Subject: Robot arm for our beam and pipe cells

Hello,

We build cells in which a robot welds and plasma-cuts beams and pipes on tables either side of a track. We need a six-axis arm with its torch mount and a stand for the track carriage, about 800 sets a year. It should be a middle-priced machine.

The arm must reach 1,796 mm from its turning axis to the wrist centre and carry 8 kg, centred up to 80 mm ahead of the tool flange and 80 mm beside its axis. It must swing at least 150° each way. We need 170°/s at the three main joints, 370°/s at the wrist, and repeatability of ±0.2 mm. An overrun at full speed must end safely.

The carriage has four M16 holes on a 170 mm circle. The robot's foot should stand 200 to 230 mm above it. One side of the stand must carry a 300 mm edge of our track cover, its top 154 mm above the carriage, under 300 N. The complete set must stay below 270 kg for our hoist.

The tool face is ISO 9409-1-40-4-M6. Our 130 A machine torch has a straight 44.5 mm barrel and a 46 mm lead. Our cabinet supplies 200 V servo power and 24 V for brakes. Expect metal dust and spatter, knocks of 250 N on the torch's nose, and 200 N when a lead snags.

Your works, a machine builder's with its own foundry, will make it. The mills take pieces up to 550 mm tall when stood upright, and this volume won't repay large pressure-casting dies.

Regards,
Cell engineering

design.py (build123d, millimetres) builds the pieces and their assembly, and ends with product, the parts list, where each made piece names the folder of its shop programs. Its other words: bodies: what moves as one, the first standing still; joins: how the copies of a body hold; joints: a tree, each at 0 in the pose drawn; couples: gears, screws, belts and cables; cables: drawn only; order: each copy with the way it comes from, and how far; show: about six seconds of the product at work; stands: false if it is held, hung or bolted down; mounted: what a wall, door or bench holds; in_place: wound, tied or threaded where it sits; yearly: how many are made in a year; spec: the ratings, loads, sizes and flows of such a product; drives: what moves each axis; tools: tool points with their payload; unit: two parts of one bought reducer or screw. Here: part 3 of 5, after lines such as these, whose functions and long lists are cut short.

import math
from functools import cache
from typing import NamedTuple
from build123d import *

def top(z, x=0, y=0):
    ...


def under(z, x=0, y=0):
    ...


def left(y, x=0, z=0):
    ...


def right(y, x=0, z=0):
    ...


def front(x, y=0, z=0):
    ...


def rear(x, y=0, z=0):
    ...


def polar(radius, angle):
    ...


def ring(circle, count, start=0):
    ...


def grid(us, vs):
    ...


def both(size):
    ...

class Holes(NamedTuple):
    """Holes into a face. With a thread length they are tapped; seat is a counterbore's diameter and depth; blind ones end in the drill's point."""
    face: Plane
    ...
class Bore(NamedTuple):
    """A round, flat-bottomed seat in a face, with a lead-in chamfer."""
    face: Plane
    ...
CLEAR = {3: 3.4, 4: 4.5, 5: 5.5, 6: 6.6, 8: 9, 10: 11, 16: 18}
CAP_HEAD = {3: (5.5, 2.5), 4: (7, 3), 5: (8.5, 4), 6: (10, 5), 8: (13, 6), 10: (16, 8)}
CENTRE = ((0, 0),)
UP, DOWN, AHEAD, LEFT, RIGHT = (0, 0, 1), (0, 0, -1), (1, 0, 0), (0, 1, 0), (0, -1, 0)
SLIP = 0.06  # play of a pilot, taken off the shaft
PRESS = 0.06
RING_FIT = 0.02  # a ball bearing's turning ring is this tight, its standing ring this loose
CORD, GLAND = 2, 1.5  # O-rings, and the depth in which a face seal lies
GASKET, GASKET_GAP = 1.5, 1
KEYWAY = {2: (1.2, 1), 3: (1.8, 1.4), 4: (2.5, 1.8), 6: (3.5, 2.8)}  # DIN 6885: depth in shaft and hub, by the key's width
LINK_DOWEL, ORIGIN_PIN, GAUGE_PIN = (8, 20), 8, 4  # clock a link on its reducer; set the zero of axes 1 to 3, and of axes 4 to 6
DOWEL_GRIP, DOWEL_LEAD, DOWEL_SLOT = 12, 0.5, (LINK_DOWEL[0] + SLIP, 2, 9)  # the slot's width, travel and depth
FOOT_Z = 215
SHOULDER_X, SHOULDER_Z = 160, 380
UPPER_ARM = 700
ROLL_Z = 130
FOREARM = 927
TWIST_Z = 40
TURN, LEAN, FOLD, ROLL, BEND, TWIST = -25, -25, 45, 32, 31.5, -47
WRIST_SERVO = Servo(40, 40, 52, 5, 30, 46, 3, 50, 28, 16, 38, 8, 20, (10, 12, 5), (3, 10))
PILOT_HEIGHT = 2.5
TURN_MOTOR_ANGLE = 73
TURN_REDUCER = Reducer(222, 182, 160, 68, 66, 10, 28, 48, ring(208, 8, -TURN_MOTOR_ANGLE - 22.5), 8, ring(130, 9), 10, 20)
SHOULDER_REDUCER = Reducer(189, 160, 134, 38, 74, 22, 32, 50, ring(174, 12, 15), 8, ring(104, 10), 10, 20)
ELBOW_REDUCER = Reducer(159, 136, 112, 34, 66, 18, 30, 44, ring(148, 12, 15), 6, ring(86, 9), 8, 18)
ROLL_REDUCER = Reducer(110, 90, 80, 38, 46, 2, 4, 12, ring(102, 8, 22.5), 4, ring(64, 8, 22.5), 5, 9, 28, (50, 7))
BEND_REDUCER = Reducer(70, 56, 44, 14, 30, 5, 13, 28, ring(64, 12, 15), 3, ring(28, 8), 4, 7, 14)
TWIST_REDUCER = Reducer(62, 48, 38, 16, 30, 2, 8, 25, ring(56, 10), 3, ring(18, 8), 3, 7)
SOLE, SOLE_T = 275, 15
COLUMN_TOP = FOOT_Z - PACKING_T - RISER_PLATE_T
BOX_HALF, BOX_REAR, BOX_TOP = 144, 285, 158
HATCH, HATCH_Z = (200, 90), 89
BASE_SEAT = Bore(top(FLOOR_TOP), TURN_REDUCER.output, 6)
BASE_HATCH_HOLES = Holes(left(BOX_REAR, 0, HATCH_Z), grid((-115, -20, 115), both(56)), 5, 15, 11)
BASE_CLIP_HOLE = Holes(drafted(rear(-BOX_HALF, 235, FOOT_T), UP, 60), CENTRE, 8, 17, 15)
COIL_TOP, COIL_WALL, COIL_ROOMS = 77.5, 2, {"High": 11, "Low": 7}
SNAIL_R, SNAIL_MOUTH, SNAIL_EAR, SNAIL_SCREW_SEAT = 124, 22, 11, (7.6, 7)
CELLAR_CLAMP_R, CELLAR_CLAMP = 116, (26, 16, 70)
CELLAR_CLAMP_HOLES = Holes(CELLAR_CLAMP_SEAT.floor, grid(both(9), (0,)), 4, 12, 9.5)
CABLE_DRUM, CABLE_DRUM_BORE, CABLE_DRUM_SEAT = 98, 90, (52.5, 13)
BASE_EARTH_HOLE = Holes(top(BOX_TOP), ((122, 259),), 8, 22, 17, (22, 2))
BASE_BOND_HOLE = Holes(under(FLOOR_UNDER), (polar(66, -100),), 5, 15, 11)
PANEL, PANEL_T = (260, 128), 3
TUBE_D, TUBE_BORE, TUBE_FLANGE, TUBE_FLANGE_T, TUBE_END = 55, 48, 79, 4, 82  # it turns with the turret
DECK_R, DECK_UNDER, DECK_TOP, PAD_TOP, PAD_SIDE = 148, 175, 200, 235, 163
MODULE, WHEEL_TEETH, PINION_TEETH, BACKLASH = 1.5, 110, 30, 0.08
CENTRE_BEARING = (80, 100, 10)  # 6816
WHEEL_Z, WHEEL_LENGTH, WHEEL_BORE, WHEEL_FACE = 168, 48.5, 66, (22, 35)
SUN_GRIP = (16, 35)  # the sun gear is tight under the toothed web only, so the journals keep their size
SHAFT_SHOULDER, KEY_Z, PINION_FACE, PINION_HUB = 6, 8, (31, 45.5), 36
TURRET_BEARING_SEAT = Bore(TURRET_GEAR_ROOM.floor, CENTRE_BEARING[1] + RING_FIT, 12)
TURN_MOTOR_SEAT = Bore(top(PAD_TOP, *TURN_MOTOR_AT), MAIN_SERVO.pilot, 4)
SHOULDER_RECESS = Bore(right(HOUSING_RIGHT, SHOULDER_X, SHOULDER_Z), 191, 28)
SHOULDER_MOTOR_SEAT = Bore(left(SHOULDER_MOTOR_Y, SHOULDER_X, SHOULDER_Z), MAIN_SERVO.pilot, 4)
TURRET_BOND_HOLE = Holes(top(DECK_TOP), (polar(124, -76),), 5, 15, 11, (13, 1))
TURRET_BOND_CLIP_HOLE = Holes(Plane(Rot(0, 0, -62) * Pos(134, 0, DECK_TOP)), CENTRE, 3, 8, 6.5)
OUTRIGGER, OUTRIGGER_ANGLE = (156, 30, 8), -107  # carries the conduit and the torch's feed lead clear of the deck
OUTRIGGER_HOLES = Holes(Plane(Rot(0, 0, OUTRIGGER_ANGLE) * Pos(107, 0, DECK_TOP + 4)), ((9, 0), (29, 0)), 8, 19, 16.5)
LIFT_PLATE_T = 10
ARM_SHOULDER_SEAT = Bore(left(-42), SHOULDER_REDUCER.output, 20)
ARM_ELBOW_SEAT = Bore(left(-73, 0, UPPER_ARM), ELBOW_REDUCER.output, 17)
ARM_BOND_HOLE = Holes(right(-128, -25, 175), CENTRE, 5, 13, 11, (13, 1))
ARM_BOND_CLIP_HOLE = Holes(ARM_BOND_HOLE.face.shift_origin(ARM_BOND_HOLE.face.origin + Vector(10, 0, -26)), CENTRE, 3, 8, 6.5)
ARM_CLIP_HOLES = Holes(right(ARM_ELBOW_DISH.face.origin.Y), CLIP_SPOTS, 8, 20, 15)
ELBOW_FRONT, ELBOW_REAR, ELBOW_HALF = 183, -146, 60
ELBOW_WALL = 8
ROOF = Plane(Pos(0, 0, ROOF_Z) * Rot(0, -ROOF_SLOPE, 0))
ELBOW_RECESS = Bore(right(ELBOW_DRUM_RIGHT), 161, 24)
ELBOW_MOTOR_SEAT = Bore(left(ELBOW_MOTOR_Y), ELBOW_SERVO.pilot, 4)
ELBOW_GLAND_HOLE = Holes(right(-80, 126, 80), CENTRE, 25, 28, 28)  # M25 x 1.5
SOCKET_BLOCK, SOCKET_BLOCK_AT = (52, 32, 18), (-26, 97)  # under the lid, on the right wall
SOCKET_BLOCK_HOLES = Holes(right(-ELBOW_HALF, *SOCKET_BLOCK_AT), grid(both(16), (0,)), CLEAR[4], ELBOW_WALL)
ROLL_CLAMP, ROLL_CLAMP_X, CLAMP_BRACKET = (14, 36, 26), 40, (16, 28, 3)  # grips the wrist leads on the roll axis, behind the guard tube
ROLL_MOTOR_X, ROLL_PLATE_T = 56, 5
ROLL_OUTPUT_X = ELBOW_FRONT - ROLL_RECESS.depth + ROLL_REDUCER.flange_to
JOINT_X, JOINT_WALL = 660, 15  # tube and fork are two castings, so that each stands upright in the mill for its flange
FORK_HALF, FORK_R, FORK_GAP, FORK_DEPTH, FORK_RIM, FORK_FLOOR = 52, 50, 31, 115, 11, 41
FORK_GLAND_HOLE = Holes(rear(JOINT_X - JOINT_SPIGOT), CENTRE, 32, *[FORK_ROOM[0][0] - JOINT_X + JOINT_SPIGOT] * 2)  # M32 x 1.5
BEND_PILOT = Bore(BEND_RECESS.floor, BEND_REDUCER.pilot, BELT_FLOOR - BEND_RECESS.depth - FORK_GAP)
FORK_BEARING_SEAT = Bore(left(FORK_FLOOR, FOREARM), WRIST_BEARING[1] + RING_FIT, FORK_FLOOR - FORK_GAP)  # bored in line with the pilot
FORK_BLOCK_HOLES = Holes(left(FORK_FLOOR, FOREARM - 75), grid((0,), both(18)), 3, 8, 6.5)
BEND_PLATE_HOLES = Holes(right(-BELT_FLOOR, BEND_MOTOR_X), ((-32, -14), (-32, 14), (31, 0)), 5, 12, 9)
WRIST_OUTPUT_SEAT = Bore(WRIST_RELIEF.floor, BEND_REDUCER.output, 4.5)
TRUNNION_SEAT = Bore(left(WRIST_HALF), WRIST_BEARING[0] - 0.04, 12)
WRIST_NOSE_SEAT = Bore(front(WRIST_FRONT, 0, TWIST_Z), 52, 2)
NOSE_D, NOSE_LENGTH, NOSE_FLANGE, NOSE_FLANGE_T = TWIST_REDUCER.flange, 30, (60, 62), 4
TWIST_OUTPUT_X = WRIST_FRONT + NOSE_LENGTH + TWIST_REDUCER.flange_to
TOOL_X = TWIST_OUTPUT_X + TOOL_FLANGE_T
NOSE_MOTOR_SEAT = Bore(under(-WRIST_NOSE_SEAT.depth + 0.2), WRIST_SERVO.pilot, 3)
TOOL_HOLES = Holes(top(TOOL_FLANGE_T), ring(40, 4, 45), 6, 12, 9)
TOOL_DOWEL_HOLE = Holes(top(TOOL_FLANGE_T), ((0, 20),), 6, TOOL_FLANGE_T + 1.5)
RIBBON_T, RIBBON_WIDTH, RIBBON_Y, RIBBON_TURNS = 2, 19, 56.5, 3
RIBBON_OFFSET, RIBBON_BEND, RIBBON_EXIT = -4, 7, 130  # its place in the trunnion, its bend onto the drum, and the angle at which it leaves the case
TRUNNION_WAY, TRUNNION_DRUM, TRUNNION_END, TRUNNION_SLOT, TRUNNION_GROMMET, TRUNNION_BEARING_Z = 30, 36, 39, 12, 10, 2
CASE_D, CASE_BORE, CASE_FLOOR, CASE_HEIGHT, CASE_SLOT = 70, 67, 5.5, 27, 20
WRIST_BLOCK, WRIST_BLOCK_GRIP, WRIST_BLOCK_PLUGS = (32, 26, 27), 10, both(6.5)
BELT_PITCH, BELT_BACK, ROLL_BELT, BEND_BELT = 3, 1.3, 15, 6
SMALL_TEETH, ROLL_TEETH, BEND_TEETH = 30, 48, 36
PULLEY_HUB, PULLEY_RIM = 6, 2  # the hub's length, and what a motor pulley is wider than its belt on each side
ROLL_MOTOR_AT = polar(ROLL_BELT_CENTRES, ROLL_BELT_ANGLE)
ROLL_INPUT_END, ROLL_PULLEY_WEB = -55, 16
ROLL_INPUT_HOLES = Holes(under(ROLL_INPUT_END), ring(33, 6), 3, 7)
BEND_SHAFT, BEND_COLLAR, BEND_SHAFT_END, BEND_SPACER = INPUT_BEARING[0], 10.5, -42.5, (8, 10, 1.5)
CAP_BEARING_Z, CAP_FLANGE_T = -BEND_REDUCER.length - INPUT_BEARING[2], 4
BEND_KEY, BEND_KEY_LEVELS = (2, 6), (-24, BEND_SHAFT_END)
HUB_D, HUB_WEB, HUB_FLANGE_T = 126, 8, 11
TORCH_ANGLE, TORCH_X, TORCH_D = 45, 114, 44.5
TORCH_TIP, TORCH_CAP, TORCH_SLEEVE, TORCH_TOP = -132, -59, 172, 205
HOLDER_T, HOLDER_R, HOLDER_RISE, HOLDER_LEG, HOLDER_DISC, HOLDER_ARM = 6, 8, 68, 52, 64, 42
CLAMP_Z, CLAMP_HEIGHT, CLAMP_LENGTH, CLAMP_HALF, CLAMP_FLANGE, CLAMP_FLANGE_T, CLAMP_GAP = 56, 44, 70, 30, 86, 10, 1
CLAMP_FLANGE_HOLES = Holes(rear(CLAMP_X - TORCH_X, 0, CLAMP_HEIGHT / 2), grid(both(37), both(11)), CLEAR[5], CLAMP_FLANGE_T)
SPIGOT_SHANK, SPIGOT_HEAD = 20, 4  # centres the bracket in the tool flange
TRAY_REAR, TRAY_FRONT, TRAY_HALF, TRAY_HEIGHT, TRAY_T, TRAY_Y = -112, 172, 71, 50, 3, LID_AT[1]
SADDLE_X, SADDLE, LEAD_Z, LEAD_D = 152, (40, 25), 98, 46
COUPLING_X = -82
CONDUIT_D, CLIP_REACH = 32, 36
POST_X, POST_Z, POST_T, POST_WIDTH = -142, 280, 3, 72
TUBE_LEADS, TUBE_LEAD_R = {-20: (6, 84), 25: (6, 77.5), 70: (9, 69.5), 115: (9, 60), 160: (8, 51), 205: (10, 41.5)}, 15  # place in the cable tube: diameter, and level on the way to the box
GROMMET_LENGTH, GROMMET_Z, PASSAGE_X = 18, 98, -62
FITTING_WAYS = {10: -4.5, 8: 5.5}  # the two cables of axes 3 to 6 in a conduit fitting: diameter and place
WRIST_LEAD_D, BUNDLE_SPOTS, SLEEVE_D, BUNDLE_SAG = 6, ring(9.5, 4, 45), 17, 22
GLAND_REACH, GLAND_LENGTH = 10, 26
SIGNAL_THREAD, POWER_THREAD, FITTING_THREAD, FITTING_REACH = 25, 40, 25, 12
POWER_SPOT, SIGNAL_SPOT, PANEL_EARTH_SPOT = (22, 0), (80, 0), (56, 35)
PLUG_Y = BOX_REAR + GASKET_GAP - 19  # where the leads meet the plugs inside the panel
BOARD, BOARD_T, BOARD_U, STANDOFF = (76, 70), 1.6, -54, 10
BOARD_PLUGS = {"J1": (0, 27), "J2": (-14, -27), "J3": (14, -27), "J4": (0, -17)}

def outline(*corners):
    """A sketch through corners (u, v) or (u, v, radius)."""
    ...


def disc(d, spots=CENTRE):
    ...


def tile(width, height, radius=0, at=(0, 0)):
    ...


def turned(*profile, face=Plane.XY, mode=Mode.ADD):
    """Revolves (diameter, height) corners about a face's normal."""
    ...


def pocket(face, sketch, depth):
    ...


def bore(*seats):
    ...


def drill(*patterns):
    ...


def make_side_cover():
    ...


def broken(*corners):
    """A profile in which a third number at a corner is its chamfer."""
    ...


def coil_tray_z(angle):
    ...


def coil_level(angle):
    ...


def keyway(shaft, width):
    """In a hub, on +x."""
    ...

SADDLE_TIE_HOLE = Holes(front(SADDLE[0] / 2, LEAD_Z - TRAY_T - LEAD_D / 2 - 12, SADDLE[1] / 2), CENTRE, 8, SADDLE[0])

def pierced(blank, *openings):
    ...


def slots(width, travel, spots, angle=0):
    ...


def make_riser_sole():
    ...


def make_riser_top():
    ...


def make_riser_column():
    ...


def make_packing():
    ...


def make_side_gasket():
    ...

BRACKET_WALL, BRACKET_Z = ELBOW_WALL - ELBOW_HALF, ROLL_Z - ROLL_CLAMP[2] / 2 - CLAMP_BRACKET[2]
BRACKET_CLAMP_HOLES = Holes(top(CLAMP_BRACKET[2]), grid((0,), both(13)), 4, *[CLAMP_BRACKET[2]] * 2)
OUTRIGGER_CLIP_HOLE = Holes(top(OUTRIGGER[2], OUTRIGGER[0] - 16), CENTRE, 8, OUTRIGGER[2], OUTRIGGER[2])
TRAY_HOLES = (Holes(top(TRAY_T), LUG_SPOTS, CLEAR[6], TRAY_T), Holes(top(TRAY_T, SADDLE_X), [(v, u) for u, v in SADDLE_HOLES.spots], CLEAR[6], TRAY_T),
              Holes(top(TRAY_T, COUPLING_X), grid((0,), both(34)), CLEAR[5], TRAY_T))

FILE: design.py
HOLDER_LEG_FACE = Plane(Pos(0, HOLDER_RISE, 0) * Rot(-TORCH_ANGLE, 0, 0))
HOLDER_SETBACK = HOLDER_R * math.tan(math.radians(TORCH_ANGLE / 2))
HOLDER_CLAMP_HOLES = Holes(Plane(HOLDER_LEG_FACE.location * Pos(0, CLAMP_Z + CLAMP_HEIGHT / 2 - polar(HOLDER_RISE, TORCH_ANGLE)[1], HOLDER_T)), CLAMP_FLANGE_HOLES.spots, 5, HOLDER_T, HOLDER_T)
HOLDER_FIT_HOLES = (Holes(top(HOLDER_T), TOOL_DOWEL_HOLE.spots, TOOL_DOWEL_HOLE.d, HOLDER_T), Holes(top(HOLDER_T), CENTRE, SPIGOT_SHANK, HOLDER_T))  # reamed


def holder_foot():
    with BuildSketch() as foot:
        Circle(HOLDER_DISC / 2)
        Rectangle(HOLDER_ARM, HOLDER_RISE - HOLDER_SETBACK, align=(Align.CENTER, Align.MIN))
        add(disc(CLEAR[6], TOOL_HOLES.spots), mode=Mode.SUBTRACT)
    return foot.sketch


def holder_leg():
    side = [(HOLDER_ARM / 2, HOLDER_SETBACK), (HOLDER_ARM / 2, 10, 3), (CLAMP_FLANGE / 2, 10, 3), (CLAMP_FLANGE / 2, HOLDER_LEG, 3)]
    return outline(*side, *[(-u, *rest) for u, *rest in side[::-1]])


def make_torch_bracket():
    knee = HOLDER_RISE - HOLDER_SETBACK
    with BuildPart() as bracket:
        extrude(holder_foot(), HOLDER_T)
        revolve(left(knee, 0, HOLDER_T / 2) * tile(HOLDER_ARM, HOLDER_T), Axis((0, knee, -HOLDER_R), (-1, 0, 0)), TORCH_ANGLE)
        extrude(HOLDER_LEG_FACE * holder_leg(), HOLDER_T)
        drill(HOLDER_CLAMP_HOLES, *HOLDER_FIT_HOLES)
    return bracket.part


# ---------------------------------------------------------------- bought pieces

def hexagon(flats):
    with BuildSketch() as sketch:
        RegularPolygon(flats / 2, 6, major_radius=False)
    return sketch.sketch


@cache
def make_cap_screw(d, length):
    head, key = CAP_HEAD[d]
    with BuildPart() as screw:
        turned(*broken((0, -length), (d, -length, 0.1 * d), (d, 0), (head, 0), (head, d, 0.1 * d), (0, d)))
        pocket(top(d), hexagon(key), 0.55 * d)
    return screw.part


def make_button_screw(d, length):
    with BuildPart() as screw:
        turned(*broken((0, -length), (d, -length, 0.1 * d), (d, 0), (1.9 * d, 0), (1.9 * d, 0.1 * d), (1.5 * d, 0.35 * d), (0.9 * d, 0.55 * d), (0, 0.55 * d)))
        pocket(top(0.55 * d), hexagon(2 * d / 3), 0.35 * d)
    return screw.part


@cache
def make_set_screw(d, length):
    with BuildPart() as screw:
        turned(*broken((0, -length), (d, -length, 0.12 * d), (d, 0), (0, 0)))
        pocket(top(0), hexagon(d / 2), d / 2)
    return screw.part


def make_foot_bolt():
    with BuildPart() as bolt:
        extrude(hexagon(24), 10)
        extrude(disc(16), -80)
    return bolt.part


@cache
def make_nut(d, flats, height):
    with BuildPart() as nut:
        extrude(pierced(hexagon(flats), disc(d)), height)
    return nut.part


@cache
def make_ring(inside, outside, height):
    with BuildPart() as part:
        turned((inside, 0), (outside, 0), (outside, height), (inside, height))
    return part.part


@cache
def make_bearing_ring(size, outer):
    inside, outside, width = size
    d0, d1 = (inside + 0.34 * (outside - inside), outside) if outer else (inside, inside + 0.33 * (outside - inside))
    with BuildPart() as part:
        turned(*broken((d0, 0, 0.4), (d1, 0, 0.4), (d1, width, 0.4), (d0, width, 0.4)))
    return part.part


@cache
def make_oil_seal(inside, outside, height):
    with BuildPart() as seal:
        turned((inside + 3, 0), (outside, 0), (outside, -height), (outside - 3, -height), (outside - 3, -1.5), (inside + 5, -1.5), (inside + 3, 1 - height), (inside - 0.4, 2 - height))
    return seal.part


@cache
def make_o_ring(inside, cord):
    with BuildPart() as part:
        Torus((inside + cord) / 2, cord / 2)
    return part.part


def servo_section(s):
    """The motor's body, notched at the corners for screws and driver."""
    notch = abs(s.spots[0][0]) - CAP_HEAD[s.screw][0] / 2 - 1
    return pierced(tile(s.body, s.body), *[tile(s.body, s.body, 3, at) for at in grid(both(notch + s.body / 2), both(notch + s.body / 2))])


@cache
def make_stator(s):
    with BuildPart() as stator:
        extrude(tile(s.frame, s.frame) & disc(s.corner), -s.flange)
        extrude(top(-s.flange) * servo_section(s), s.flange - s.stator)
        turned(*broken((0, 0), (s.pilot - SLIP, 0), (s.pilot - SLIP, PILOT_HEIGHT, 0.5), (0, PILOT_HEIGHT)))
        journal, gap = s.shaft + 3.1, 0.5 * s.body + 1
        turned((0, PILOT_HEIGHT), (journal, PILOT_HEIGHT), (journal, -s.flange), (gap, -s.flange), (gap, -s.stator), (0, -s.stator), mode=Mode.SUBTRACT)
        drill(Holes(top(0), s.spots, CLEAR[s.screw], s.flange))
    return stator.part


@cache
def make_brake(s):
    """Spring-applied 24 V brake, with the keyed plug for power and brake on +x."""
    z, end, (along, across, high) = -s.stator, -s.stator - s.brake, s.socket
    with BuildPart() as brake:
        extrude(top(z) * servo_section(s), -s.brake)
        extrude(front(s.body / 2, 0, z - s.brake / 2) * tile(across, along, 2), high)
        journal, room = s.shaft + 0.1, 0.7 * s.body
        turned((0, z), (journal, z), (journal, z - 10), (room, z - 10), (room, z - 14), (journal, z - 14), (journal, end), (0, end), mode=Mode.SUBTRACT)
    return brake.part


@cache
def make_encoder(s):
    z, (along, across, high) = -s.stator - s.brake, s.socket
    with BuildPart() as encoder:
        extrude(top(z) * disc(s.cap), -s.encoder)
        fillet(encoder.edges().sort_by(Axis.Z)[0], s.encoder / 7)
        extrude(front(0, 0, z - s.encoder / 2) * tile(0.8 * across, 0.7 * along, 2), s.cap / 2 + high)
        pocket(top(z), disc(s.cap - 6), s.encoder - 4)
    return encoder.part


@cache
def make_rotor(s):
    """Shaft, magnets, brake disc and code disc; all have a keyway, the large ones an end thread."""
    d, z, end = s.shaft - 0.02, -s.stator, -s.stator - s.brake
    with BuildPart() as rotor:
        turned(*broken((0, s.reach), (d, s.reach, 0.5), (d, SHAFT_SHOULDER), (d + 3, SHAFT_SHOULDER), (d + 3, -s.flange - 0.2), (0.5 * s.body, -s.flange - 0.2), (0.5 * s.body, z + 0.2), (d, z + 0.2), (d, z - 10.2),
                       (0.66 * s.body, z - 10.2), (0.66 * s.body, z - 13.8), (d, z - 13.8), (d, end - 5), (s.cap - 12, end - 5), (s.cap - 12, end - 7), (0, end - 7)))
        pocket(front(s.shaft / 2, 0, KEY_Z + s.key[1] / 2), tile(*s.key), KEYWAY[s.key[0]][0])
        if s.shaft > 12:
            drill(Holes(top(s.reach), CENTRE, 6, 18))
    return rotor.part


@cache
def make_key(width, length):
    """It lies in a shaft whose surface is at x = 0."""
    with BuildPart() as key:
        extrude(tile(width, width, 0, (width / 2 - KEYWAY[width][0], 0)), length)
    return key.part


def output_holes(r):
    return Holes(top(0), r.output_spots, r.output_screw, r.output_thread)


def main_bearing_levels(r):
    return -r.case_from - 19, -r.length + 4


@cache
def make_cycloid_case(r):
    """Pin ring between the main bearings, a seal seat at the output and an O-ring groove in the pilot."""
    pilot, (z0, z1) = r.pilot - SLIP, main_bearing_levels(r)
    with BuildPart() as case:
        turned(*broken((r.output + 12, -r.case_from), (pilot, -r.case_from), (pilot, -r.flange_from), (r.flange, -r.flange_from), (r.flange, -r.flange_to), (pilot, -r.flange_to),
                       (pilot, -r.flange_to - 5), (r.pilot - 3.2, -r.flange_to - 5), (r.pilot - 3.2, -r.flange_to - 7.7), (pilot, -r.flange_to - 7.7), (pilot, -r.length, 1),
                       (r.output + 4, -r.length), (r.output + 4, z1 + 10), (r.output - 8, z1 + 10), (r.output - 8, z0), (r.output + 4, z0), (r.output + 4, -r.case_from - 7), (r.output + 12, -r.case_from - 7)))
        drill(Holes(top(-r.flange_from), r.case_spots, CLEAR[r.case_screw], r.flange_to - r.flange_from))
    return case.part


@cache
def make_cycloid_output(r):
    """The carrier with its cranks and cycloid discs."""
    d, (z0, z1) = r.output - SLIP, main_bearing_levels(r)
    with BuildPart() as output:
        turned(*broken((r.bore, 0), (d, 0, 1), (d, z0 + 10.05), (r.output - 16, z0 + 10.05), (r.output - 16, z0 - 1), (r.output - 9, z0 - 1), (r.output - 9, z1 + 11), (r.output - 16, z1 + 11),
                       (r.output - 16, z1 - 0.05), (d, z1 - 0.05), (d, -r.length), (r.bore, -r.length)))
        if r is TURN_REDUCER:
            bore(Bore(under(-r.length), CENTRE_BEARING[1] + RING_FIT, CENTRE_BEARING[2]), Bore(under(-r.length), 93, CENTRE_BEARING[2] + 2, 0))
        drill(output_holes(r), Holes(r.dowel_place(top(0)), CENTRE, LINK_DOWEL[0], DOWEL_GRIP))
    return output.part


def make_main_bearing(r):
    return make_ring(r.output - 15.9, r.output + 4, 10)


INPUT_NOSE = 35  # the toothed end of an input gear, beyond the motor's shaft


def make_input_gear(r, s):
    with BuildPart() as gear:
        turned(*broken((s.shaft, SHAFT_SHOULDER, 0.5), (r.bore - 2, SHAFT_SHOULDER), (r.bore - 2, s.reach + INPUT_NOSE, 1), (CLEAR[6], s.reach + INPUT_NOSE), (CLEAR[6], s.reach + 0.5), (s.shaft, s.reach + 0.5)))
        extrude(keyway(s.shaft, s.key[0]), s.reach, mode=Mode.SUBTRACT)
    return gear.part


def make_sun_gear():
    with BuildPart() as gear:
        turned(*broken((TUBE_D + 3, -24), (WHEEL_BORE + 1.5, -24, 1), (WHEEL_BORE + 1.5, 0), (WHEEL_BORE + PRESS, 0), (WHEEL_BORE + PRESS, SUN_GRIP[1], 1), (TUBE_D + 3, SUN_GRIP[1])))
    return gear.part


def wave_insides(r):
    """The level of the crossed roller race, the flexspline's diameter, the through way, and the outside and width of the input bearings."""
    return -r.output_thread - 2, 0.72 * r.output, r.way, *(r.input_bearing or (r.bore + 0.1, 2))


@cache
def make_circular_spline(r):
    """The case of a strain wave unit: circular spline and outer race of the crossed roller bearing."""
    pilot, (race, cup, _, seat, wall) = r.pilot - SLIP, wave_insides(r)
    with BuildPart() as case:
        tail = [(pilot, -r.flange_to), (pilot, -r.length, 0.5)] if r.flange_to < r.length else []
        turned(*broken((r.output + 0.1, -r.case_from), (pilot, -r.case_from, 0.5), (pilot, -r.flange_from), (r.flange, -r.flange_from), (r.flange, -r.flange_to), *tail, (seat, -r.length), (seat, wall - r.length),
                       (cup + 0.2, wall - r.length), (cup + 0.2, race - 0.05), (r.output + 4.1, race - 0.05), (r.output + 4.1, race + 2.55), (r.output + 0.1, race + 2.55)))
        drill(Holes(top(-r.flange_from), r.case_spots, CLEAR[r.case_screw], r.flange_to - r.flange_from))
    return case.part


@cache
def make_flexspline(r):
    d, (race, cup, way, seat, wall) = r.output - SLIP, wave_insides(r)
    rim, middle = wall + 0.5 - r.length, [(seat, race), (seat, race + wall), (way, race + wall)] if r.input_bearing else [(way, race)]
    with BuildPart() as output:
        turned(*broken((way, 0), (d, 0, 0.5), (d, race + 2.5), (r.output + 4, race + 2.5), (r.output + 4, race), (cup, race), (cup, rim), (cup - 1.6, rim), (cup - 1.6, race), *middle))
        drill(output_holes(r))
    return output.part


@cache
def make_input_bearing(r):
    return make_ring(r.bore + 0.1, *r.input_bearing)


TWIST_MOTOR_Z = NOSE_MOTOR_SEAT.face.origin.Z - NOSE_LENGTH - TWIST_REDUCER.flange_to
TWIST_SET_HOLE = Holes(front(TWIST_REDUCER.bore / 2, 0, TWIST_MOTOR_Z + 13), CENTRE, 3, 3)
INPUT_HOLES = {ROLL_REDUCER: [ROLL_INPUT_HOLES], BEND_REDUCER: [], TWIST_REDUCER: [TWIST_SET_HOLE]}


def make_wave_generator(r, end):
    """Cam and thin bearing on a hub that ends at z = end: tapped for a pulley, or with a keyed bore for its shaft."""
    race, cup, way, _, wall = wave_insides(r)
    start, cam, hole = race + wall * bool(r.input_bearing) - 0.1, wall + 0.1 - r.length, BEND_SHAFT if r is BEND_REDUCER else way
    with BuildPart() as generator:
        turned(*broken((hole, start), (r.bore, start), (r.bore, cam + 6), (cup - 1.7, cam + 6), (cup - 1.7, cam), (r.bore - 0.02, cam), (r.bore - 0.02, end, 0.5), (hole, end)))
        drill(*INPUT_HOLES[r])
        if r is BEND_REDUCER:
            pocket(under(end), keyway(BEND_SHAFT, BEND_KEY[0]), r.length)
        if r is TWIST_REDUCER:
            pocket(under(end), disc(WRIST_SERVO.shaft) + keyway(WRIST_SERVO.shaft, WRIST_SERVO.key[0]), WRIST_SERVO.reach - 5)
    return generator.part


def pulley_radius(teeth):
    return teeth * BELT_PITCH / 2 / math.pi - 0.38


def pulley_grooves(teeth):
    return disc(1.8, ring(2 * pulley_radius(teeth) - 0.6, teeth))


def pulley_hole(s):
    """For the set screw in the hub, over the key."""
    return Holes(front(s.shaft / 2 + 5.5, 0, SHAFT_SHOULDER + 3.5), CENTRE, 3, 5)


BELT_Z = SHAFT_SHOULDER + PULLEY_HUB + PULLEY_RIM  # from a motor's flange to its belt


def make_motor_pulley(s, belt):
    d, hub, z0, z1 = 2 * pulley_radius(SMALL_TEETH), 2 * pulley_hole(s).face.origin.X, BELT_Z - PULLEY_RIM, BELT_Z + belt + PULLEY_RIM
    with BuildPart() as pulley:
        turned(*broken((s.shaft, SHAFT_SHOULDER, 0.3), (hub, SHAFT_SHOULDER, 0.3), (hub, z0), (d + 4, z0), (d + 4, z0 + 1.5), (d, z0 + 1.5), (d, z1 - 1.5), (d + 4, z1 - 1.5), (d + 4, z1), (s.shaft, z1, 0.3)))
        pocket(top(z1 - 1.5), pulley_grooves(SMALL_TEETH), z1 - z0 - 3)
        pocket(top(z1), keyway(s.shaft, s.key[0]), z1)
        drill(pulley_hole(s))
    return pulley.part


ROLL_PULLEY_HOLES = Holes(under(ROLL_INPUT_END - ROLL_PULLEY_WEB), ROLL_INPUT_HOLES.spots, CLEAR[3], ROLL_PULLEY_WEB)


def make_roll_pulley():
    d, way, z0, z1 = 2 * pulley_radius(ROLL_TEETH), ROLL_REDUCER.way, ROLL_PULLEY_HOLES.face.origin.Z, ROLL_INPUT_END + 2
    with BuildPart() as pulley:
        turned(*broken((way, z0), (d, z0, 0.5), (d, z1), (ROLL_REDUCER.bore, z1, 0.3), (ROLL_REDUCER.bore, ROLL_INPUT_END), (way, ROLL_INPUT_END)))
        pocket(top(z1), pulley_grooves(ROLL_TEETH), z1 - z0)
        drill(ROLL_PULLEY_HOLES)
    return pulley.part


def make_bend_pulley():
    d, z0, z1 = 2 * pulley_radius(BEND_TEETH), BEND_SHAFT_END - 0.5, CAP_BEARING_Z - BEND_SPACER[2]
    with BuildPart() as pulley:
        turned(*broken((BEND_SHAFT, z0), (13, z0), (13, z0 - 2), (d, z0 - 2, 0.5), (d, z1), (BEND_SHAFT, z1, 0.3)))
        pocket(top(z1), pulley_grooves(BEND_TEETH) + keyway(BEND_SHAFT, BEND_KEY[0]), z1 - z0 + 2)
    return pulley.part


def make_belt(teeth, centres, width):
    """From the motor's pulley at the origin to one of so many teeth on +x; its teeth are left off"""
    def band(extra):
        r0, r1 = pulley_radius(SMALL_TEETH) + extra, pulley_radius(teeth) + extra
        a = math.degrees(math.acos((r0 - r1) / centres))
        with BuildSketch() as sketch:
            with BuildLine():
                small, large = CenterArc((0, 0), r0, a, 360 - 2 * a), CenterArc((centres, 0), r1, -a, 2 * a)
                Line(small @ 1, large @ 0)
                Line(large @ 1, small @ 0)
            make_face()
        return sketch.sketch

    with BuildPart() as belt:
        extrude(top(BELT_Z) * pierced(band(BELT_BACK), band(0.02)), width)
    return belt.part


def make_bulkhead(thread):
    """A multi-pole bulkhead connector; it seats on z = 0 and its contacts end at the far end of its thread, inside the base."""
    with BuildPart() as connector:
        extrude(hexagon(thread + 9), 6)
        turned(*broken((0, -22), (thread, -22, 1), (thread, 6), (thread + 12, 6), (thread + 12, 26, 2), (0, 26)))
    return connector.part


def make_angle_plug(thread):
    """The plug of a controller cable, with its boot hanging down."""
    with BuildPart() as plug:
        turned(*broken((0, 26), (thread + 8, 26), (thread + 8, 72, 6), (0, 72)))
        turned((0, 0), (thread, 0), (thread, 50), (thread - 4, 52), (thread - 8, 110), (thread - 9, 230), (0, 230), face=left(0, 0, 49))
    return plug.part


@cache
def make_conduit_fitting():
    """It holds the conduit, and its insert grips and seals the two cables that pass through uncut."""
    with BuildPart() as fitting:
        extrude(hexagon(34), 6)
        turned(*broken((0, -FITTING_REACH), (FITTING_THREAD, -FITTING_REACH, 1), (FITTING_THREAD, 6), (37, 6), (37, 26, 2), (0, 26)))
        drill(*[Holes(top(26), ((u, 0),), d, 26 + FITTING_REACH) for d, u in FITTING_WAYS.items()])
    return fitting.part


SOCKET_BLOCK_THREADS = Holes(right(0), SOCKET_BLOCK_HOLES.spots, 4, 10)
BLOCK_TOP_PLUGS, BLOCK_REAR_PLUGS, BLOCK_PLUG = grid((18, 0, -18), (14.5, 26)), (9, 23), (14, 10, 4)


def make_socket_block():
    """The cores of both cables end in its eight sockets, and their screens on its metal frame; the plugs are drawn in place."""
    (length, width, height), (wide, thick, proud) = SOCKET_BLOCK, BLOCK_PLUG
    with BuildPart() as sockets:
        extrude(right(0) * tile(length, height, 2), -width)
        for spot in BLOCK_TOP_PLUGS:
            extrude(top(height / 2) * tile(wide, thick, 1, spot), proud)
        for y in BLOCK_REAR_PLUGS:
            extrude(rear(-length / 2, y) * tile(thick, wide, 1), proud)
        drill(SOCKET_BLOCK_THREADS)
    return sockets.part

@cache
def make_cable_grommet():
    with BuildPart() as grommet:
        extrude(pierced(disc(TUBE_BORE + 0.6), *[disc(d, [polar(TUBE_LEAD_R, angle)]) for angle, (d, _) in TUBE_LEADS.items()]), GROMMET_LENGTH)
    return grommet.part


CELLAR_CLAMP_SCREW_HOLES = Holes(top(CELLAR_CLAMP[2]), CELLAR_CLAMP_HOLES.spots, CLEAR[4], CELLAR_CLAMP[2], seat=(7.4, SNAIL_SCREW_SEAT[1]))


def make_cellar_clamp():
    """Its stacked jaws are drawn closed"""
    with BuildPart() as clamp:
        extrude(tile(*CELLAR_CLAMP[:2], 2), CELLAR_CLAMP[2])
        for angle, (d, _) in TUBE_LEADS.items():
            extrude(right(0, 0, COIL_TOP - coil_level(angle)) * disc(d), CELLAR_CLAMP[1], both=True, mode=Mode.SUBTRACT)
        drill(CELLAR_CLAMP_SCREW_HOLES)
    return clamp.part


def make_roll_clamp():
    """Its two halves and their rubber insert are drawn closed on the leads"""
    length, width, height = ROLL_CLAMP
    with BuildPart() as clamp:
        extrude(tile(length, width, 2), height)
        drill(Holes(front(length / 2, 0, height / 2), BUNDLE_SPOTS, WRIST_LEAD_D, length), Holes(top(height), BRACKET_CLAMP_HOLES.spots, CLEAR[4], height))
    return clamp.part


def make_fork_gland():
    """Its cap nut is drawn tight, with the insert closed on the leads"""
    d = FORK_GLAND_HOLE.d
    with BuildPart() as gland:
        extrude(hexagon(36), 5)
        extrude(top(10) * hexagon(36), 10)
        turned(*broken((0, -GLAND_REACH), (d, -GLAND_REACH, 1), (d, GLAND_LENGTH, 3), (0, GLAND_LENGTH)))
        drill(Holes(top(GLAND_LENGTH), BUNDLE_SPOTS, WRIST_LEAD_D, GLAND_LENGTH), Holes(under(-GLAND_REACH), CENTRE, 22, GLAND_REACH + 10))
    return gland.part


def make_trunnion_grommet():
    with BuildPart() as grommet:
        extrude(pierced(disc(TRUNNION_WAY + 0.6), tile(RIBBON_WIDTH, RIBBON_T, 0, (0, RIBBON_OFFSET))), -TRUNNION_GROMMET)
    return grommet.part


def make_wrist_socket_block():
    """Its jaws grip the flat cable at the front; the plugs of the two round leads are drawn in place at the rear."""
    (length, width, height), (wide, thick, proud), z = WRIST_BLOCK, BLOCK_PLUG, RIBBON_Y - FORK_FLOOR
    with BuildPart() as sockets:
        extrude(tile(length, width, 2), height)
        extrude(pierced(tile(10, width + 20, 3), disc(CLEAR[3], FORK_BLOCK_HOLES.spots)), 3)
        pocket(front(length / 2, 0, z), tile(RIBBON_T, RIBBON_WIDTH), WRIST_BLOCK_GRIP)
        for y in WRIST_BLOCK_PLUGS:
            extrude(rear(-length / 2, y, z) * tile(thick, wide, 1), proud)
    return sockets.part


P_CLIP_REACH, EARTH_WIRE_D, EARTH_LEAD_D = 10, 3, 6


@cache
def make_p_clip(d):
    with BuildPart() as clip:
        extrude(tile(P_CLIP_REACH + 4, 8, 0, (2 - P_CLIP_REACH / 2, 0)), 1)
        extrude(right(0, -P_CLIP_REACH, d / 2 + 0.9) * pierced(disc(d + 1.6), disc(d)), 4, both=True)
        drill(Holes(top(1), CENTRE, CLEAR[3], 1))
    return clip.part


CLIP_HEIGHT = CONDUIT_D / 2 + 4


@cache
def make_conduit_clip(*sides):
    with BuildPart() as clip:
        for side in sides:
            extrude(tile(CLIP_REACH + 12, 22, 0, (side * (CLIP_REACH / 2 - 6), 0)), 3)
            extrude(right(0, side * CLIP_REACH, CLIP_HEIGHT) * pierced(disc(CONDUIT_D + 6), disc(CONDUIT_D)), 11, both=True)
        drill(Holes(top(3), CENTRE, CLEAR[8], 3))
    return clip.part


BUFFER_STUD = 2  # in diameters


@cache
def make_buffer(d, height, stud):
    with BuildPart() as buffer:
        turned(*broken((0, -BUFFER_STUD * stud), (stud, -BUFFER_STUD * stud), (stud, 0), (d, 0), (d, height, 2), (0, height)))
    return buffer.part


def make_bearing_spring():
    """As fitted; its free height is 2.6."""
    height = TURRET_BEARING_SEAT.floor.origin.Z - WHEEL_Z - WHEEL_LENGTH
    with BuildPart() as spring:
        turned((99, 0), (99, 1), (70.5, height), (70.5, height - 1))
    return spring.part


def make_grease_nipple():
    with BuildPart() as nipple:
        extrude(hexagon(8), 4)
        turned((0, -6), (6, -6), (6, 4), (4.5, 6), (6.5, 8), (4.5, 11), (0, 11))
    return nipple.part


def make_hoist_ring():
    with BuildPart() as eye:
        turned(*broken((0, -LIFT_PLATE_T), (10, -LIFT_PLATE_T), (10, 0), (26, 0), (26, 22, 2), (0, 22)))
        extrude(top(22) * hexagon(17), 8)
        extrude(top(9) * pierced(slots(34, 44, [(0, 26)], 90), slots(18, 44, [(0, 26)], 90)), 8)
    return eye.part


def make_torch_barrel():
    with BuildPart() as barrel:
        turned((0, TORCH_CAP), (TORCH_D, TORCH_CAP), (TORCH_D, TORCH_SLEEVE), (LEAD_D + 3, TORCH_SLEEVE), (LEAD_D + 3, TORCH_TOP), (0, TORCH_TOP))
    return barrel.part


def make_torch_cap():
    d = TORCH_D
    with BuildPart() as cap:
        turned((0, TORCH_CAP), (d, TORCH_CAP), (d, TORCH_CAP - 13), (d - 2, TORCH_CAP - 14), (d, TORCH_CAP - 15), (d, TORCH_TIP + 24), (d - 7, TORCH_TIP + 17), (d - 10, TORCH_TIP + 17), (d - 10, TORCH_TIP + 10),
               (12, TORCH_TIP), (3, TORCH_TIP), (3, TORCH_TIP + 8), (0, TORCH_TIP + 8))
        extrude(right(1 - d / 2, 0, TORCH_TIP + 42) * tile(6, 3), 9)  # tab for the sensing wire
    return cap.part


COUPLING_MOUTH = Plane(Pos(0, 0, 30) * Rot(0, 35, 0) * Pos(0, 0, 16))
COUPLING_INLET = rear(-28, 0, 21)


def make_lead_coupling():
    with BuildPart() as coupling:
        extrude(pierced(tile(52, 82, 8), disc(CLEAR[5], TRAY_HOLES[2].spots)), 4)
        extrude(disc(LEAD_D - 4), 26)
        extrude(COUPLING_MOUTH * disc(LEAD_D + 2), -26)
        extrude(COUPLING_INLET * disc(CONDUIT_D + 1), -22)
    return coupling.part


def make_lead_tie():
    def loop(extra):
        r, low, high = LEAD_D / 2 + extra, SADDLE_TIE_HOLE.face.origin.Y + 3.2 - extra, LEAD_Z - TRAY_T + LEAD_D / 2 + extra
        return outline((-r, low, 2 + extra), (r, low, 2 + extra), (r, high, r - 0.5), (-r, high, r - 0.5))

    with BuildPart() as strap:
        extrude(top(SADDLE[1] / 2) * pierced(loop(1.3), loop(0)), 2.4, both=True)
    return strap.part


def make_hose_clip():
    d, width = LEAD_D + 3, 11
    with BuildPart() as clip:
        extrude(pierced(disc(d + 2.4), disc(d)), width / 2, both=True)
        extrude(front(d / 2 + 0.6) * tile(7, width + 2), 5)
    return clip.part


# ---------------------------------------------------------------- where the links and drives stand

BASE = Pos(0, 0, FOOT_Z)
TURRET = BASE * Rot(0, 0, TURN - 90)
ARM = TURRET * Pos(SHOULDER_X, 0, SHOULDER_Z) * Rot(0, LEAN, 0)
ELBOW = ARM * Pos(0, 0, UPPER_ARM) * Rot(0, FOLD, 0)
FORE = ELBOW * Pos(0, 0, ROLL_Z) * Rot(ROLL, 0, 0)
WRIST = FORE * Pos(FOREARM, 0, 0) * Rot(0, BEND, 0)
HAND = WRIST * Pos(0, 0, TWIST_Z) * Rot(TWIST, 0, 0)
TORCH = HAND * Pos(TOOL_X, 0, 0) * Rot(0, -TORCH_ANGLE, 0) * Pos(TORCH_X, 0, 0)
FRAMES = {"base": BASE, "turret": TURRET, "upper arm": ARM, "elbow": ELBOW, "forearm": FORE, "wrist": WRIST, "torch": TORCH}
FLIP = Rot(180, 0, 0)


def on(frame, face, lift=0):
    return frame * face.location * Pos(0, 0, lift)


def over(frame, holes, grip=0):
    """Where the screws of a pattern seat, grip above its face."""
    return [on(frame, holes.face) * Pos(u, v, grip) for u, v in holes.spots]


def screws(frame, holes, grip, d, length):
    return [place * make_cap_screw(d, length) for place in over(frame, holes, grip)]


def motor_screws(place, s, length):
    return [place * Pos(u, v, -s.flange) * FLIP * make_cap_screw(s.screw, length) for u, v in s.spots]


def face_seal(frame, seat):
    return on(frame, seat.floor, GLAND / 2) * make_o_ring(seat.d - 2 * CORD, CORD)


def key(shaft, s):
    return shaft * Pos(s.shaft / 2, 0, KEY_Z) * make_key(*s.key)


def set_screw(shaft, s, hole):
    """Its point bears on the key."""
    return on(shaft, front(s.shaft / 2 - KEYWAY[s.key[0]][0] + s.key[0] + 4, 0, hole.face.origin.Z)) * make_set_screw(3, 4)


def input_bearings(output, case, r):
    race, *_, width = wave_insides(r)
    return [place * make_input_bearing(r) for place in (output * Pos(0, 0, race), case * Pos(0, 0, -r.length))]


REDUCER_1 = on(BASE, BASE_SEAT.floor) * FLIP
CASE_1 = on(TURRET, BASE_SEAT.floor) * FLIP
REDUCER_2 = on(ARM, ARM_SHOULDER_SEAT.floor) * FLIP
CASE_2 = on(TURRET, SHOULDER_RECESS.floor, SHOULDER_REDUCER.flange_to)
REDUCER_3 = on(ARM, ARM_ELBOW_SEAT.floor) * FLIP
CASE_3 = on(ELBOW, ELBOW_RECESS.floor, ELBOW_REDUCER.flange_to)
REDUCER_4 = on(FORE, front(ROLL_OUTPUT_X))
CASE_4 = on(ELBOW, front(ROLL_OUTPUT_X, 0, ROLL_Z))
REDUCER_5 = on(WRIST, WRIST_OUTPUT_SEAT.floor) * FLIP
CASE_5 = on(FORE, BEND_PILOT.face, -BEND_REDUCER.flange_from) * FLIP
REDUCER_6 = on(HAND, front(TWIST_OUTPUT_X))
CASE_6 = on(WRIST, front(TWIST_OUTPUT_X, 0, TWIST_Z))
NOSE = on(WRIST, WRIST_NOSE_SEAT.face)
ROLL_PLATE = on(ELBOW, front(ROLL_MOTOR_X, 0, ROLL_Z))
BEND_PLATE = on(FORE, BEND_PLATE_HOLES.face)
MOTOR_1 = on(TURRET, TURN_MOTOR_SEAT.face) * FLIP * Rot(0, 0, 180)
MOTOR_2 = on(TURRET, SHOULDER_MOTOR_SEAT.face) * FLIP * Rot(0, 0, -90)
MOTOR_3 = on(ELBOW, ELBOW_MOTOR_SEAT.face) * FLIP * Rot(0, 0, 180)
MOTOR_4 = ROLL_PLATE * Pos(*ROLL_MOTOR_AT) * Rot(0, 0, 90)
MOTOR_5 = BEND_PLATE * Rot(0, 0, 180)
MOTOR_6 = CASE_6 * Pos(0, 0, TWIST_MOTOR_Z) * Rot(0, 0, -90)
WHEEL = TURRET * Pos(0, 0, WHEEL_Z) * Rot(0, 0, TURN_MOTOR_ANGLE)
ROTOR_1 = MOTOR_1 * Rot(0, 0, 180 / PINION_TEETH - TURN_MOTOR_ANGLE)
ROTOR_6 = MOTOR_6 * Rot(0, 0, 90)
TUBE = TURRET * Pos(0, 0, PAD_TOP) * FLIP
TRUNNION, COIL_CASE = on(WRIST, TRUNNION_SEAT.face), on(FORE, FORK_BEARING_SEAT.face)
BRACKET = ELBOW * Pos(ROLL_CLAMP_X, 0, BRACKET_Z)
SOCKETS = ELBOW * Pos(SOCKET_BLOCK_AT[0], ELBOW_WALL - ELBOW_HALF, SOCKET_BLOCK_AT[1])
OUTRIGGER_AT = on(TURRET, OUTRIGGER_HOLES.face)
TURRET_CLIP = on(OUTRIGGER_AT, OUTRIGGER_CLIP_HOLE.face) * Rot(0, 0, -90 - OUTRIGGER_ANGLE)
BASE_CLIP = on(BASE, BASE_CLIP_HOLE.face) * Rot(0, 0, 90)
PANEL_AT = on(BASE, BASE_HATCH_HOLES.face, GASKET_GAP)
BOARD_AT = PANEL_AT * Pos(BOARD_U, 0, PANEL_T - STANDOFF) * FLIP
EARTH_POINTS = [*over(BASE, BASE_BOND_HOLE), PANEL_AT * Pos(*PANEL_EARTH_SPOT) * FLIP, *over(TURRET, TURRET_BOND_HOLE, -1), *over(ARM, ARM_BOND_HOLE, -1)]
BOND_CLIPS = on(TURRET, TURRET_BOND_CLIP_HOLE.face), on(ARM, ARM_BOND_CLIP_HOLE.face)
POST_FITTING, ELBOW_FITTING = on(TURRET, rear(POST_X, 0, POST_Z)), on(ELBOW, ELBOW_GLAND_HOLE.face) * Rot(0, 0, 90)
TRAY = on(ELBOW, ROOF)
SADDLE_AT = on(TRAY, front(SADDLE_X - SADDLE[1] / 2, 0, TRAY_T))
CLAMP = TORCH * Pos(0, 0, CLAMP_Z)


# ---------------------------------------------------------------- cable ways

def point(frame, *at):
    return [round(v, 3) for v in (frame * Pos(*at)).position]


def way(frame, *along):
    return [round(v, 6) for v in ((frame * Pos(*along)).position - frame.position).normalized()]


def run(d, link, *corners):
    """Stations along straight runs in a link, each corner bent to a little over three diameters."""
    frame, corners = FRAMES[link], [Vector(c) for c in corners]
    ways = [(b - a).normalized() for a, b in zip(corners, corners[1:])]
    stations = [(corners[0], ways[0])]
    for corner, into, out in zip(corners[1:], ways, ways[1:]):
        setback = 3.3 * d * math.tan(math.radians(into.get_angle(out)) / 2)
        stations += [(corner - into * setback, into), (corner + out * setback, out)]
    return [[link, point(frame, *at), way(frame, *along)] for at, along in [*stations, (corners[-1], ways[-1])]]


def drape(*stations):
    """A free-hanging curve through (link, point) or (link, point, direction)."""
    spots = [Vector(point(FRAMES[link], *at)) for link, at, *_ in stations]
    return [[link, list(spots[k]), way(FRAMES[link], *along[0]) if along else way(Location(), *((spots[k + 1] - spots[k]).normalized() + (spots[k] - spots[k - 1]).normalized()))]
            for k, (link, at, *along) in enumerate(stations)]


def curve(link, place, steps):
    """Stations at these steps along the curve whose points place gives."""
    frame = FRAMES[link]
    return [[link, point(frame, *place(t)), way(frame, *(place(t + 0.001) - place(t)))] for t in steps]


def curl(grip, spot, radius, drop, sweep):
    """A lead leaves a grip at this spot along its normal, and within drop lays over into a coil that runs on for sweep degrees, clockwise if its radius is negative: its points, and steps along it."""
    angle, size, quarter = math.degrees(math.atan2(spot[1], spot[0])), abs(radius), drop * math.pi / 2

    def place(t):
        bent, beyond = min(t, quarter) / drop, max(t - quarter, 0)
        round_by = math.degrees((drop * (1 - math.cos(bent)) + beyond) / radius)
        return grip.from_local_coords(Vector(*spot, drop * math.sin(bent)) - Vector(polar(size, angle)) + Vector(polar(size, angle + round_by)))

    rest, count = size * math.radians(sweep) - drop, math.ceil(sweep / 60)
    return place, [quarter * k / 4 for k in range(4)] + [quarter + rest * k / count for k in range(count + 1)]


def alongside(stations, side, last):
    """The same way, moved over by a step across it that turns evenly from side to last."""
    sides = []
    for _, _, along in stations:
        side = (side - Vector(along) * side.dot(Vector(along))).normalized() * side.length
        sides.append(side)
    twist = side.get_signed_angle(last, Vector(stations[-1][2])) / (len(stations) - 1)
    return [[link, point(Pos(side.rotate(Axis((0, 0, 0), along), twist * k)), *at), along] for k, ((link, at, along), side) in enumerate(zip(stations, sides))]


def cable(d, through, finish="black rubber"):
    return {"d": d, "finish": finish, "through": through}


def backward(stations):
    return [[link, at, [-v for v in along]] for link, at, along in stations[::-1]]


def board_plug(name):
    return BOARD_U + BOARD_PLUGS[name][0], HATCH_Z + BOARD_PLUGS[name][1]


def power_pin(u, v):
    return POWER_SPOT[0] + u, HATCH_Z + v


def turret_lead(angle, plug, loop, *corners):
    """From its plug in the connector box, round a loop (its y, far x, low and high corner) that lets the panel draw out 150; through the cellar clamp; inward in its tray on a flat spiral of about three turns,
    which winds onto the drum and off it with axis 1 and twists nothing; through the drum's window; and up the cable tube, whose grommets turn with the turret."""
    (d, high), level, (u, v), (y, far, *levels) = TUBE_LEADS[angle], coil_level(angle), polar(TUBE_LEAD_R, angle), loop
    inner, start = (CABLE_DRUM + d) / 2, angle + TURN - 270
    sweep, drop = 3 * 360 + start + 180, min(GROMMET_Z - level, 64)

    def spiral(turned_by):
        return Vector(*polar(inner + (CELLAR_CLAMP_R - inner) * (turned_by / sweep) ** 1.2, start - turned_by), level)

    inward = (curve("turret", *curl(under(level + drop), (u, -v), (inner + TUBE_LEAD_R) / 2, drop, 180))[:-1] + curve("base", spiral, [sweep * k / 24 for k in range(24)])
              + run(d, "base", (-CELLAR_CLAMP_R, 0, level), (-CELLAR_CLAMP_R, 34, level), (PASSAGE_X, 108, high), (PASSAGE_X, y, high),
                    *[(far, y, z) for z in levels], (plug[0], y, plug[1]), (plug[0], PLUG_Y, plug[1])))
    return backward(inward) + run(d, "turret", (u, v, PAD_TOP), (u, v, corners[0][2]), *corners)


def drum_tie(angle, holes):
    """A tie through two holes binds a cable to the inside of the drum, ahead of its window."""
    d, place = TUBE_LEADS[angle][0], on(TURRET, holes.face)
    loop = ((2.5, -0.5, DOWN), (2.5, -4, DOWN), (d / 2 - 1, -8 - d / 2, DOWN), (-2, -9 - d, RIGHT), (-d / 2 - 3, -8 - d / 2, UP), (-2.5, -4, UP), (-2.5, -0.5, UP), (0, 0.4, LEFT), (2.5, -0.5, DOWN))
    return cable(0.8, [["turret", point(place, 0, v, w), way(place, *along)] for v, w, along in loop], "#e4e2d6 plastic")


def arm_lead(angle, plug, loop, turn, *corners):
    """A cable of axes 3 to 6 runs on uncut through both fittings and the conduit, and turns at this y toward the socket block."""
    d = TUBE_LEADS[angle][0]
    u, (x, face, z) = FITTING_WAYS[d], ELBOW_GLAND_HOLE.face.origin
    inside = alongside(CONDUIT, Vector(way(TURRET, *LEFT)) * 1.3 * u, Vector(way(ELBOW, *UP)) * u)[1:-1]
    return cable(d, turret_lead(angle, plug, loop, (POST_X - 26, u, POST_Z)) + inside + run(d, "elbow", (x, face - 26, z + u), (x, turn, z + u), *corners))


def block_plug(k):
    """Where a lead leaves one of the upper plugs of the socket block."""
    x, y = BLOCK_TOP_PLUGS[k]
    return Vector(SOCKET_BLOCK_AT[0] + x, ELBOW_WALL - ELBOW_HALF + y, SOCKET_BLOCK_AT[1] + SOCKET_BLOCK[2] / 2 + BLOCK_PLUG[2])


def elbow_lead(d, k, *corners, rise=0):
    start = block_plug(k)
    return run(d, "elbow", start, (start.X, start.Y, corners[0][2] + rise), *corners)


def rear_lead(d, k, *corners):
    y, z = ELBOW_WALL - ELBOW_HALF + BLOCK_REAR_PLUGS[k], SOCKET_BLOCK_AT[1]
    return run(d, "elbow", (SOCKET_BLOCK_AT[0] - SOCKET_BLOCK[0] / 2 - BLOCK_PLUG[2], y, z), (corners[0][0], y, z), *corners)


BUNDLE = drape(("elbow", (ROLL_CLAMP_X + ROLL_CLAMP[0] / 2, 0, ROLL_Z), AHEAD), ("forearm", (ROLL_OUTPUT_X + HUB_WEB, 0, 0), AHEAD), ("elbow", (390, 0, ROLL_Z - BUNDLE_SAG), AHEAD),
               ("forearm", FORK_GLAND_HOLE.face.offset(GLAND_LENGTH).origin, AHEAD))


def wrist_lead(k, place, *corners):
    """From a plug of the socket block to its place in the roll clamp; on in the sleeve, where it twists with axis 4, to the same place in the fork's gland; and into the fork."""
    u, v = BUNDLE_SPOTS[place]
    return cable(WRIST_LEAD_D, elbow_lead(WRIST_LEAD_D, k, (ROLL_CLAMP_X - 20 - u / 2, u, ROLL_Z + v), (ROLL_CLAMP_X, u, ROLL_Z + v), rise=8.5)
                 + alongside(BUNDLE, *[(frame * Pos(0, u, v)).position - frame.position for frame in (ELBOW, FORE)])
                 + run(WRIST_LEAD_D, "forearm", (JOINT_X, u, v), (JOINT_X + 22, u, v), *corners))


def twist_lead(k, place):
    """On past motor 5 and under the left cover to the wrist socket block."""
    side, end = math.copysign(1, BUNDLE_SPOTS[place][1]), FORK_BLOCK_HOLES.face.origin.X - WRIST_BLOCK[0] / 2 - BLOCK_PLUG[2]
    return wrist_lead(k, place, (716, 8, side * 17), (744, RIBBON_Y, side * 17), *[(x, RIBBON_Y, side * WRIST_BLOCK_PLUGS[1]) for x in (end - 25, end)])


def ribbon(side, plug_x, plug_z):
    """One half of the flat cable: from the jaws of the wrist socket block, round the spiral, through the trunnion's slot, folded over into its grommet, and alone to a plug of motor 6.
    The spiral is 525 long: 2.9 to 3.65 turns over the range of axis 5, 2.7 against the case and 3.8 tight on the drum."""
    y, u, inner, outer = RIBBON_Y - side * RIBBON_WIDTH / 4, side * RIBBON_WIDTH / 4, (TRUNNION_DRUM + RIBBON_T) / 2, (CASE_BORE - RIBBON_T) / 2
    onto = math.degrees(math.asin((RIBBON_OFFSET + RIBBON_BEND) / (inner - RIBBON_BEND)))
    sweep = 360 * RIBBON_TURNS + RIBBON_EXIT - BEND - onto

    def spiral(turned_by):
        return left(y, FOREARM).from_local_coords(polar(outer - (outer - inner) * turned_by / sweep, RIBBON_EXIT - turned_by))

    jaws, knee = FORK_BLOCK_HOLES.face.origin.X + WRIST_BLOCK[0] / 2 - WRIST_BLOCK_GRIP, FOREARM + outer / polar(1, RIBBON_EXIT)[0]
    inside = [(polar(inner - RIBBON_BEND, onto)[0], y), (u, y), (u, 22), (plug_x, 0)]
    return cable(RIBBON_T, run(RIBBON_T, "forearm", (jaws, y, 0), (knee, y, 0), spiral(0))[:-1] + curve("forearm", spiral, [sweep * k / 24 for k in range(25)])
                 + run(RIBBON_T, "wrist", *[(*spot, -RIBBON_OFFSET) for spot in inside], (plug_x, 0, plug_z)))


def tie(link, at, along, d=LEAD_D, cord=3):
    """A pale cord tied round the torch lead's sleeve or the conduit."""
    across = Plane(at, z_dir=along).location
    return cable(cord, [[link, point(across, *polar(d / 2 + 1, a), 0), way(across, *polar(1, a + 90), 0)] for a in range(0, 361, 60)], "#e4e2d6 plastic")


def beside_lead(k):
    """The sensing wire wanders along the left side of the torch lead."""
    link, at, along = TORCH_LEAD[k]
    across = Plane(at, Vector(way(ELBOW, 0, 1, 0)).cross(Vector(along)), along).location
    return [link, point(across, *polar(LEAD_D / 2 + 1, 90 + 25 * (-1) ** k), 0), along]


# Between the saddle and the torch, 1420 of the lead hang free: slack for the whole range of axis 5.
TORCH_LEAD = drape(("elbow", point(ROOF.location * Pos(COUPLING_X, 0, TRAY_T), *COUPLING_MOUTH.origin), way(ROOF.location, *COUPLING_MOUTH.z_dir)),
                   ("elbow", point(ROOF.location, 20, 0, LEAD_Z - 4), way(ROOF.location, 1, 0, 0.1)), ("elbow", point(ROOF.location, SADDLE_X - 40, 0, LEAD_Z), ROOF.x_dir),
                   ("elbow", point(ROOF.location, SADDLE_X + 14, 0, LEAD_Z), ROOF.x_dir), ("elbow", (262, 0, 371)), ("elbow", (424, 40, 423)), ("elbow", (586, 116, 407)), ("elbow", (664, 124, 311)),
                   ("elbow", (700, 97, 167)), ("elbow", (794, 120, 98)), ("elbow", (924, 144, 151)), ("elbow", (969, 43, 295)), ("torch", (-59, 3, 259), (1, -0.1, 0)), ("torch", (0, 0, TORCH_TOP), (0, 0, -1)))
CONDUIT_Y = ARM_CLIP_HOLES.face.origin.Y - CLIP_HEIGHT


def clipped(link, clip, side, along=1, reach=CLIP_REACH, height=CLIP_HEIGHT, half=12):
    """Two stations through one ring of a clip."""
    place = FRAMES[link].inverse() * clip
    return [(link, point(place, side * reach, along * y, height), way(place, 0, along, 0)) for y in both(half)]


ARM_CLIPS = over(ARM, ARM_CLIP_HOLES)
# Across the shoulder, 550 of conduit and 560 of feed lead lie between the clips, in loops past the axis; the farthest lean parts the clips by 494 and 510.
CONDUIT = drape(("turret", (POST_X - 26, 0, POST_Z), (-1, 0, 0)), ("turret", (-270, -100, 256), (0, -1, -0.2)), ("turret", (-168, -200, 232), AHEAD), *clipped("turret", TURRET_CLIP, -1),
                ("turret", (73, -169, 246), (0.85, 0.3, 0.35)), ("turret", (161, -145, 342), (0.3, 0, 0.95)), ("upper arm", (26, -156, 93), (-0.05, -0.2, 1)), *[at for clip in ARM_CLIPS for at in clipped("upper arm", clip, 1)],
                ("upper arm", (-20, -278, 668)), ("elbow", (50, -334, 52)), ("elbow", (126, -286, 100)), ("elbow", ELBOW_GLAND_HOLE.face.offset(26).origin, LEFT))
CONDUIT_TIES = drape(("upper arm", (9.5, CONDUIT_Y, 372), UP), ("upper arm", (-22, -228, 616), (-0.25, -0.65, 0.7)))
# Between the clips on the base and on the outrigger, 1350 of the feed lead hang in a bight behind the base; a full swing either way takes up 1150.
# From the arm's lower clip to the lead coupling, 1200 of it hang free in a loop behind the elbow: slack for the whole range of axis 3
LYING = CONDUIT_D / 2 - FOOT_Z
FEED_LEAD = drape(("base", (-265, 380, LYING), (0.1, -1, 0)), ("base", (-250, 235, LYING), (0.1, -1, 0)), ("base", (-218, 102, -74), (0.2, 0, 1)), *clipped("base", BASE_CLIP, 1, -1),
                  ("base", (-166, 326, 18)), ("base", (-190, 560, LYING), (-0.2, 1, 0)), ("base", (-236, 736, -98), (-0.1, 0.2, 1)), ("base", (-206, 594, 102)), ("base", (-160, 380, 188)), *clipped("turret", TURRET_CLIP, 1),
                  ("turret", (62, -216, 257), (0.75, 0.5, 0.4)), ("turret", (157, -184, 348), (0.32, 0, 0.95)), ("upper arm", (-4, -190, 100), (-0.5, 0, 0.85)), *clipped("upper arm", ARM_CLIPS[0], -1),
                  ("upper arm", (-74, -200, 354)), ("upper arm", (-200, -384, 628)), ("elbow", (-240, -364, -34)), ("elbow", (-290, -160, 76)),
                  ("elbow", point(ROOF.location * Pos(COUPLING_X, 0, TRAY_T), *COUPLING_INLET.origin), ROOF.x_dir))
BOND_GRIPS = [clipped(link, clip, -1, 1, P_CLIP_REACH, EARTH_WIRE_D / 2 + 0.9, 5) for link, clip in zip(("turret", "upper arm"), BOND_CLIPS)]
ARM_BOND = drape(("turret", (*polar(124, -73.7), DECK_TOP + 1.5), (*polar(1, 16), 0)), *BOND_GRIPS[0], ("turret", (112, -106, 222)), ("turret", (168, -122, 290)), ("upper arm", (28, -124, -10)),
                 ("upper arm", (-14, -132, 95)), *BOND_GRIPS[1], ("upper arm", ARM_BOND_HOLE.face.origin - Vector(0, 1.5, 5), UP))
EARTH_X, EARTH_Y = BASE_EARTH_HOLE.spots[0]
EARTH_LEAD = drape(("base", (EARTH_X, EARTH_Y + 8, BOX_TOP + 2), (0, 1, 0.3)), ("base", (134, 310, 130), (0.2, 0.3, -1)), ("base", (166, 336, 14)), ("base", (182, 384, -78), DOWN), ("base", (168, 346, -200), (0, -0.3, -1)))
BOND_X, BOND_Y, _ = BASE_BOND_HOLE.face.from_local_coords(BASE_BOND_HOLE.spots[0])


if __name__ == "__main__":
    side_cover, packing, foot_bolt, nipple, twin_clip = make_side_cover(), make_packing(), make_foot_bolt(), make_grease_nipple(), make_conduit_clip(1, -1)
    power_at, signal_at = PANEL_AT * Pos(POWER_SPOT), PANEL_AT * Pos(SIGNAL_SPOT)
    wheel_bearings = [WHEEL * Pos(0, 0, z) for z in (0, WHEEL_LENGTH - CENTRE_BEARING[2])]
    bend_bearings = [REDUCER_5, CASE_5 * Pos(0, 0, CAP_BEARING_Z)]
    coil_trays, side_gasket = [on(BASE, under(coil_tray_z(angle))) for angle in TUBE_LEADS], make_side_gasket()
    assembly = Compound(children=[
        Location() * make_riser_sole(),  # Riser sole-1
        Pos(0, 0, SOLE_T) * make_riser_column(),  # Riser column-1
        Pos(0, 0, COLUMN_TOP) * make_riser_top(),  # Riser top-1
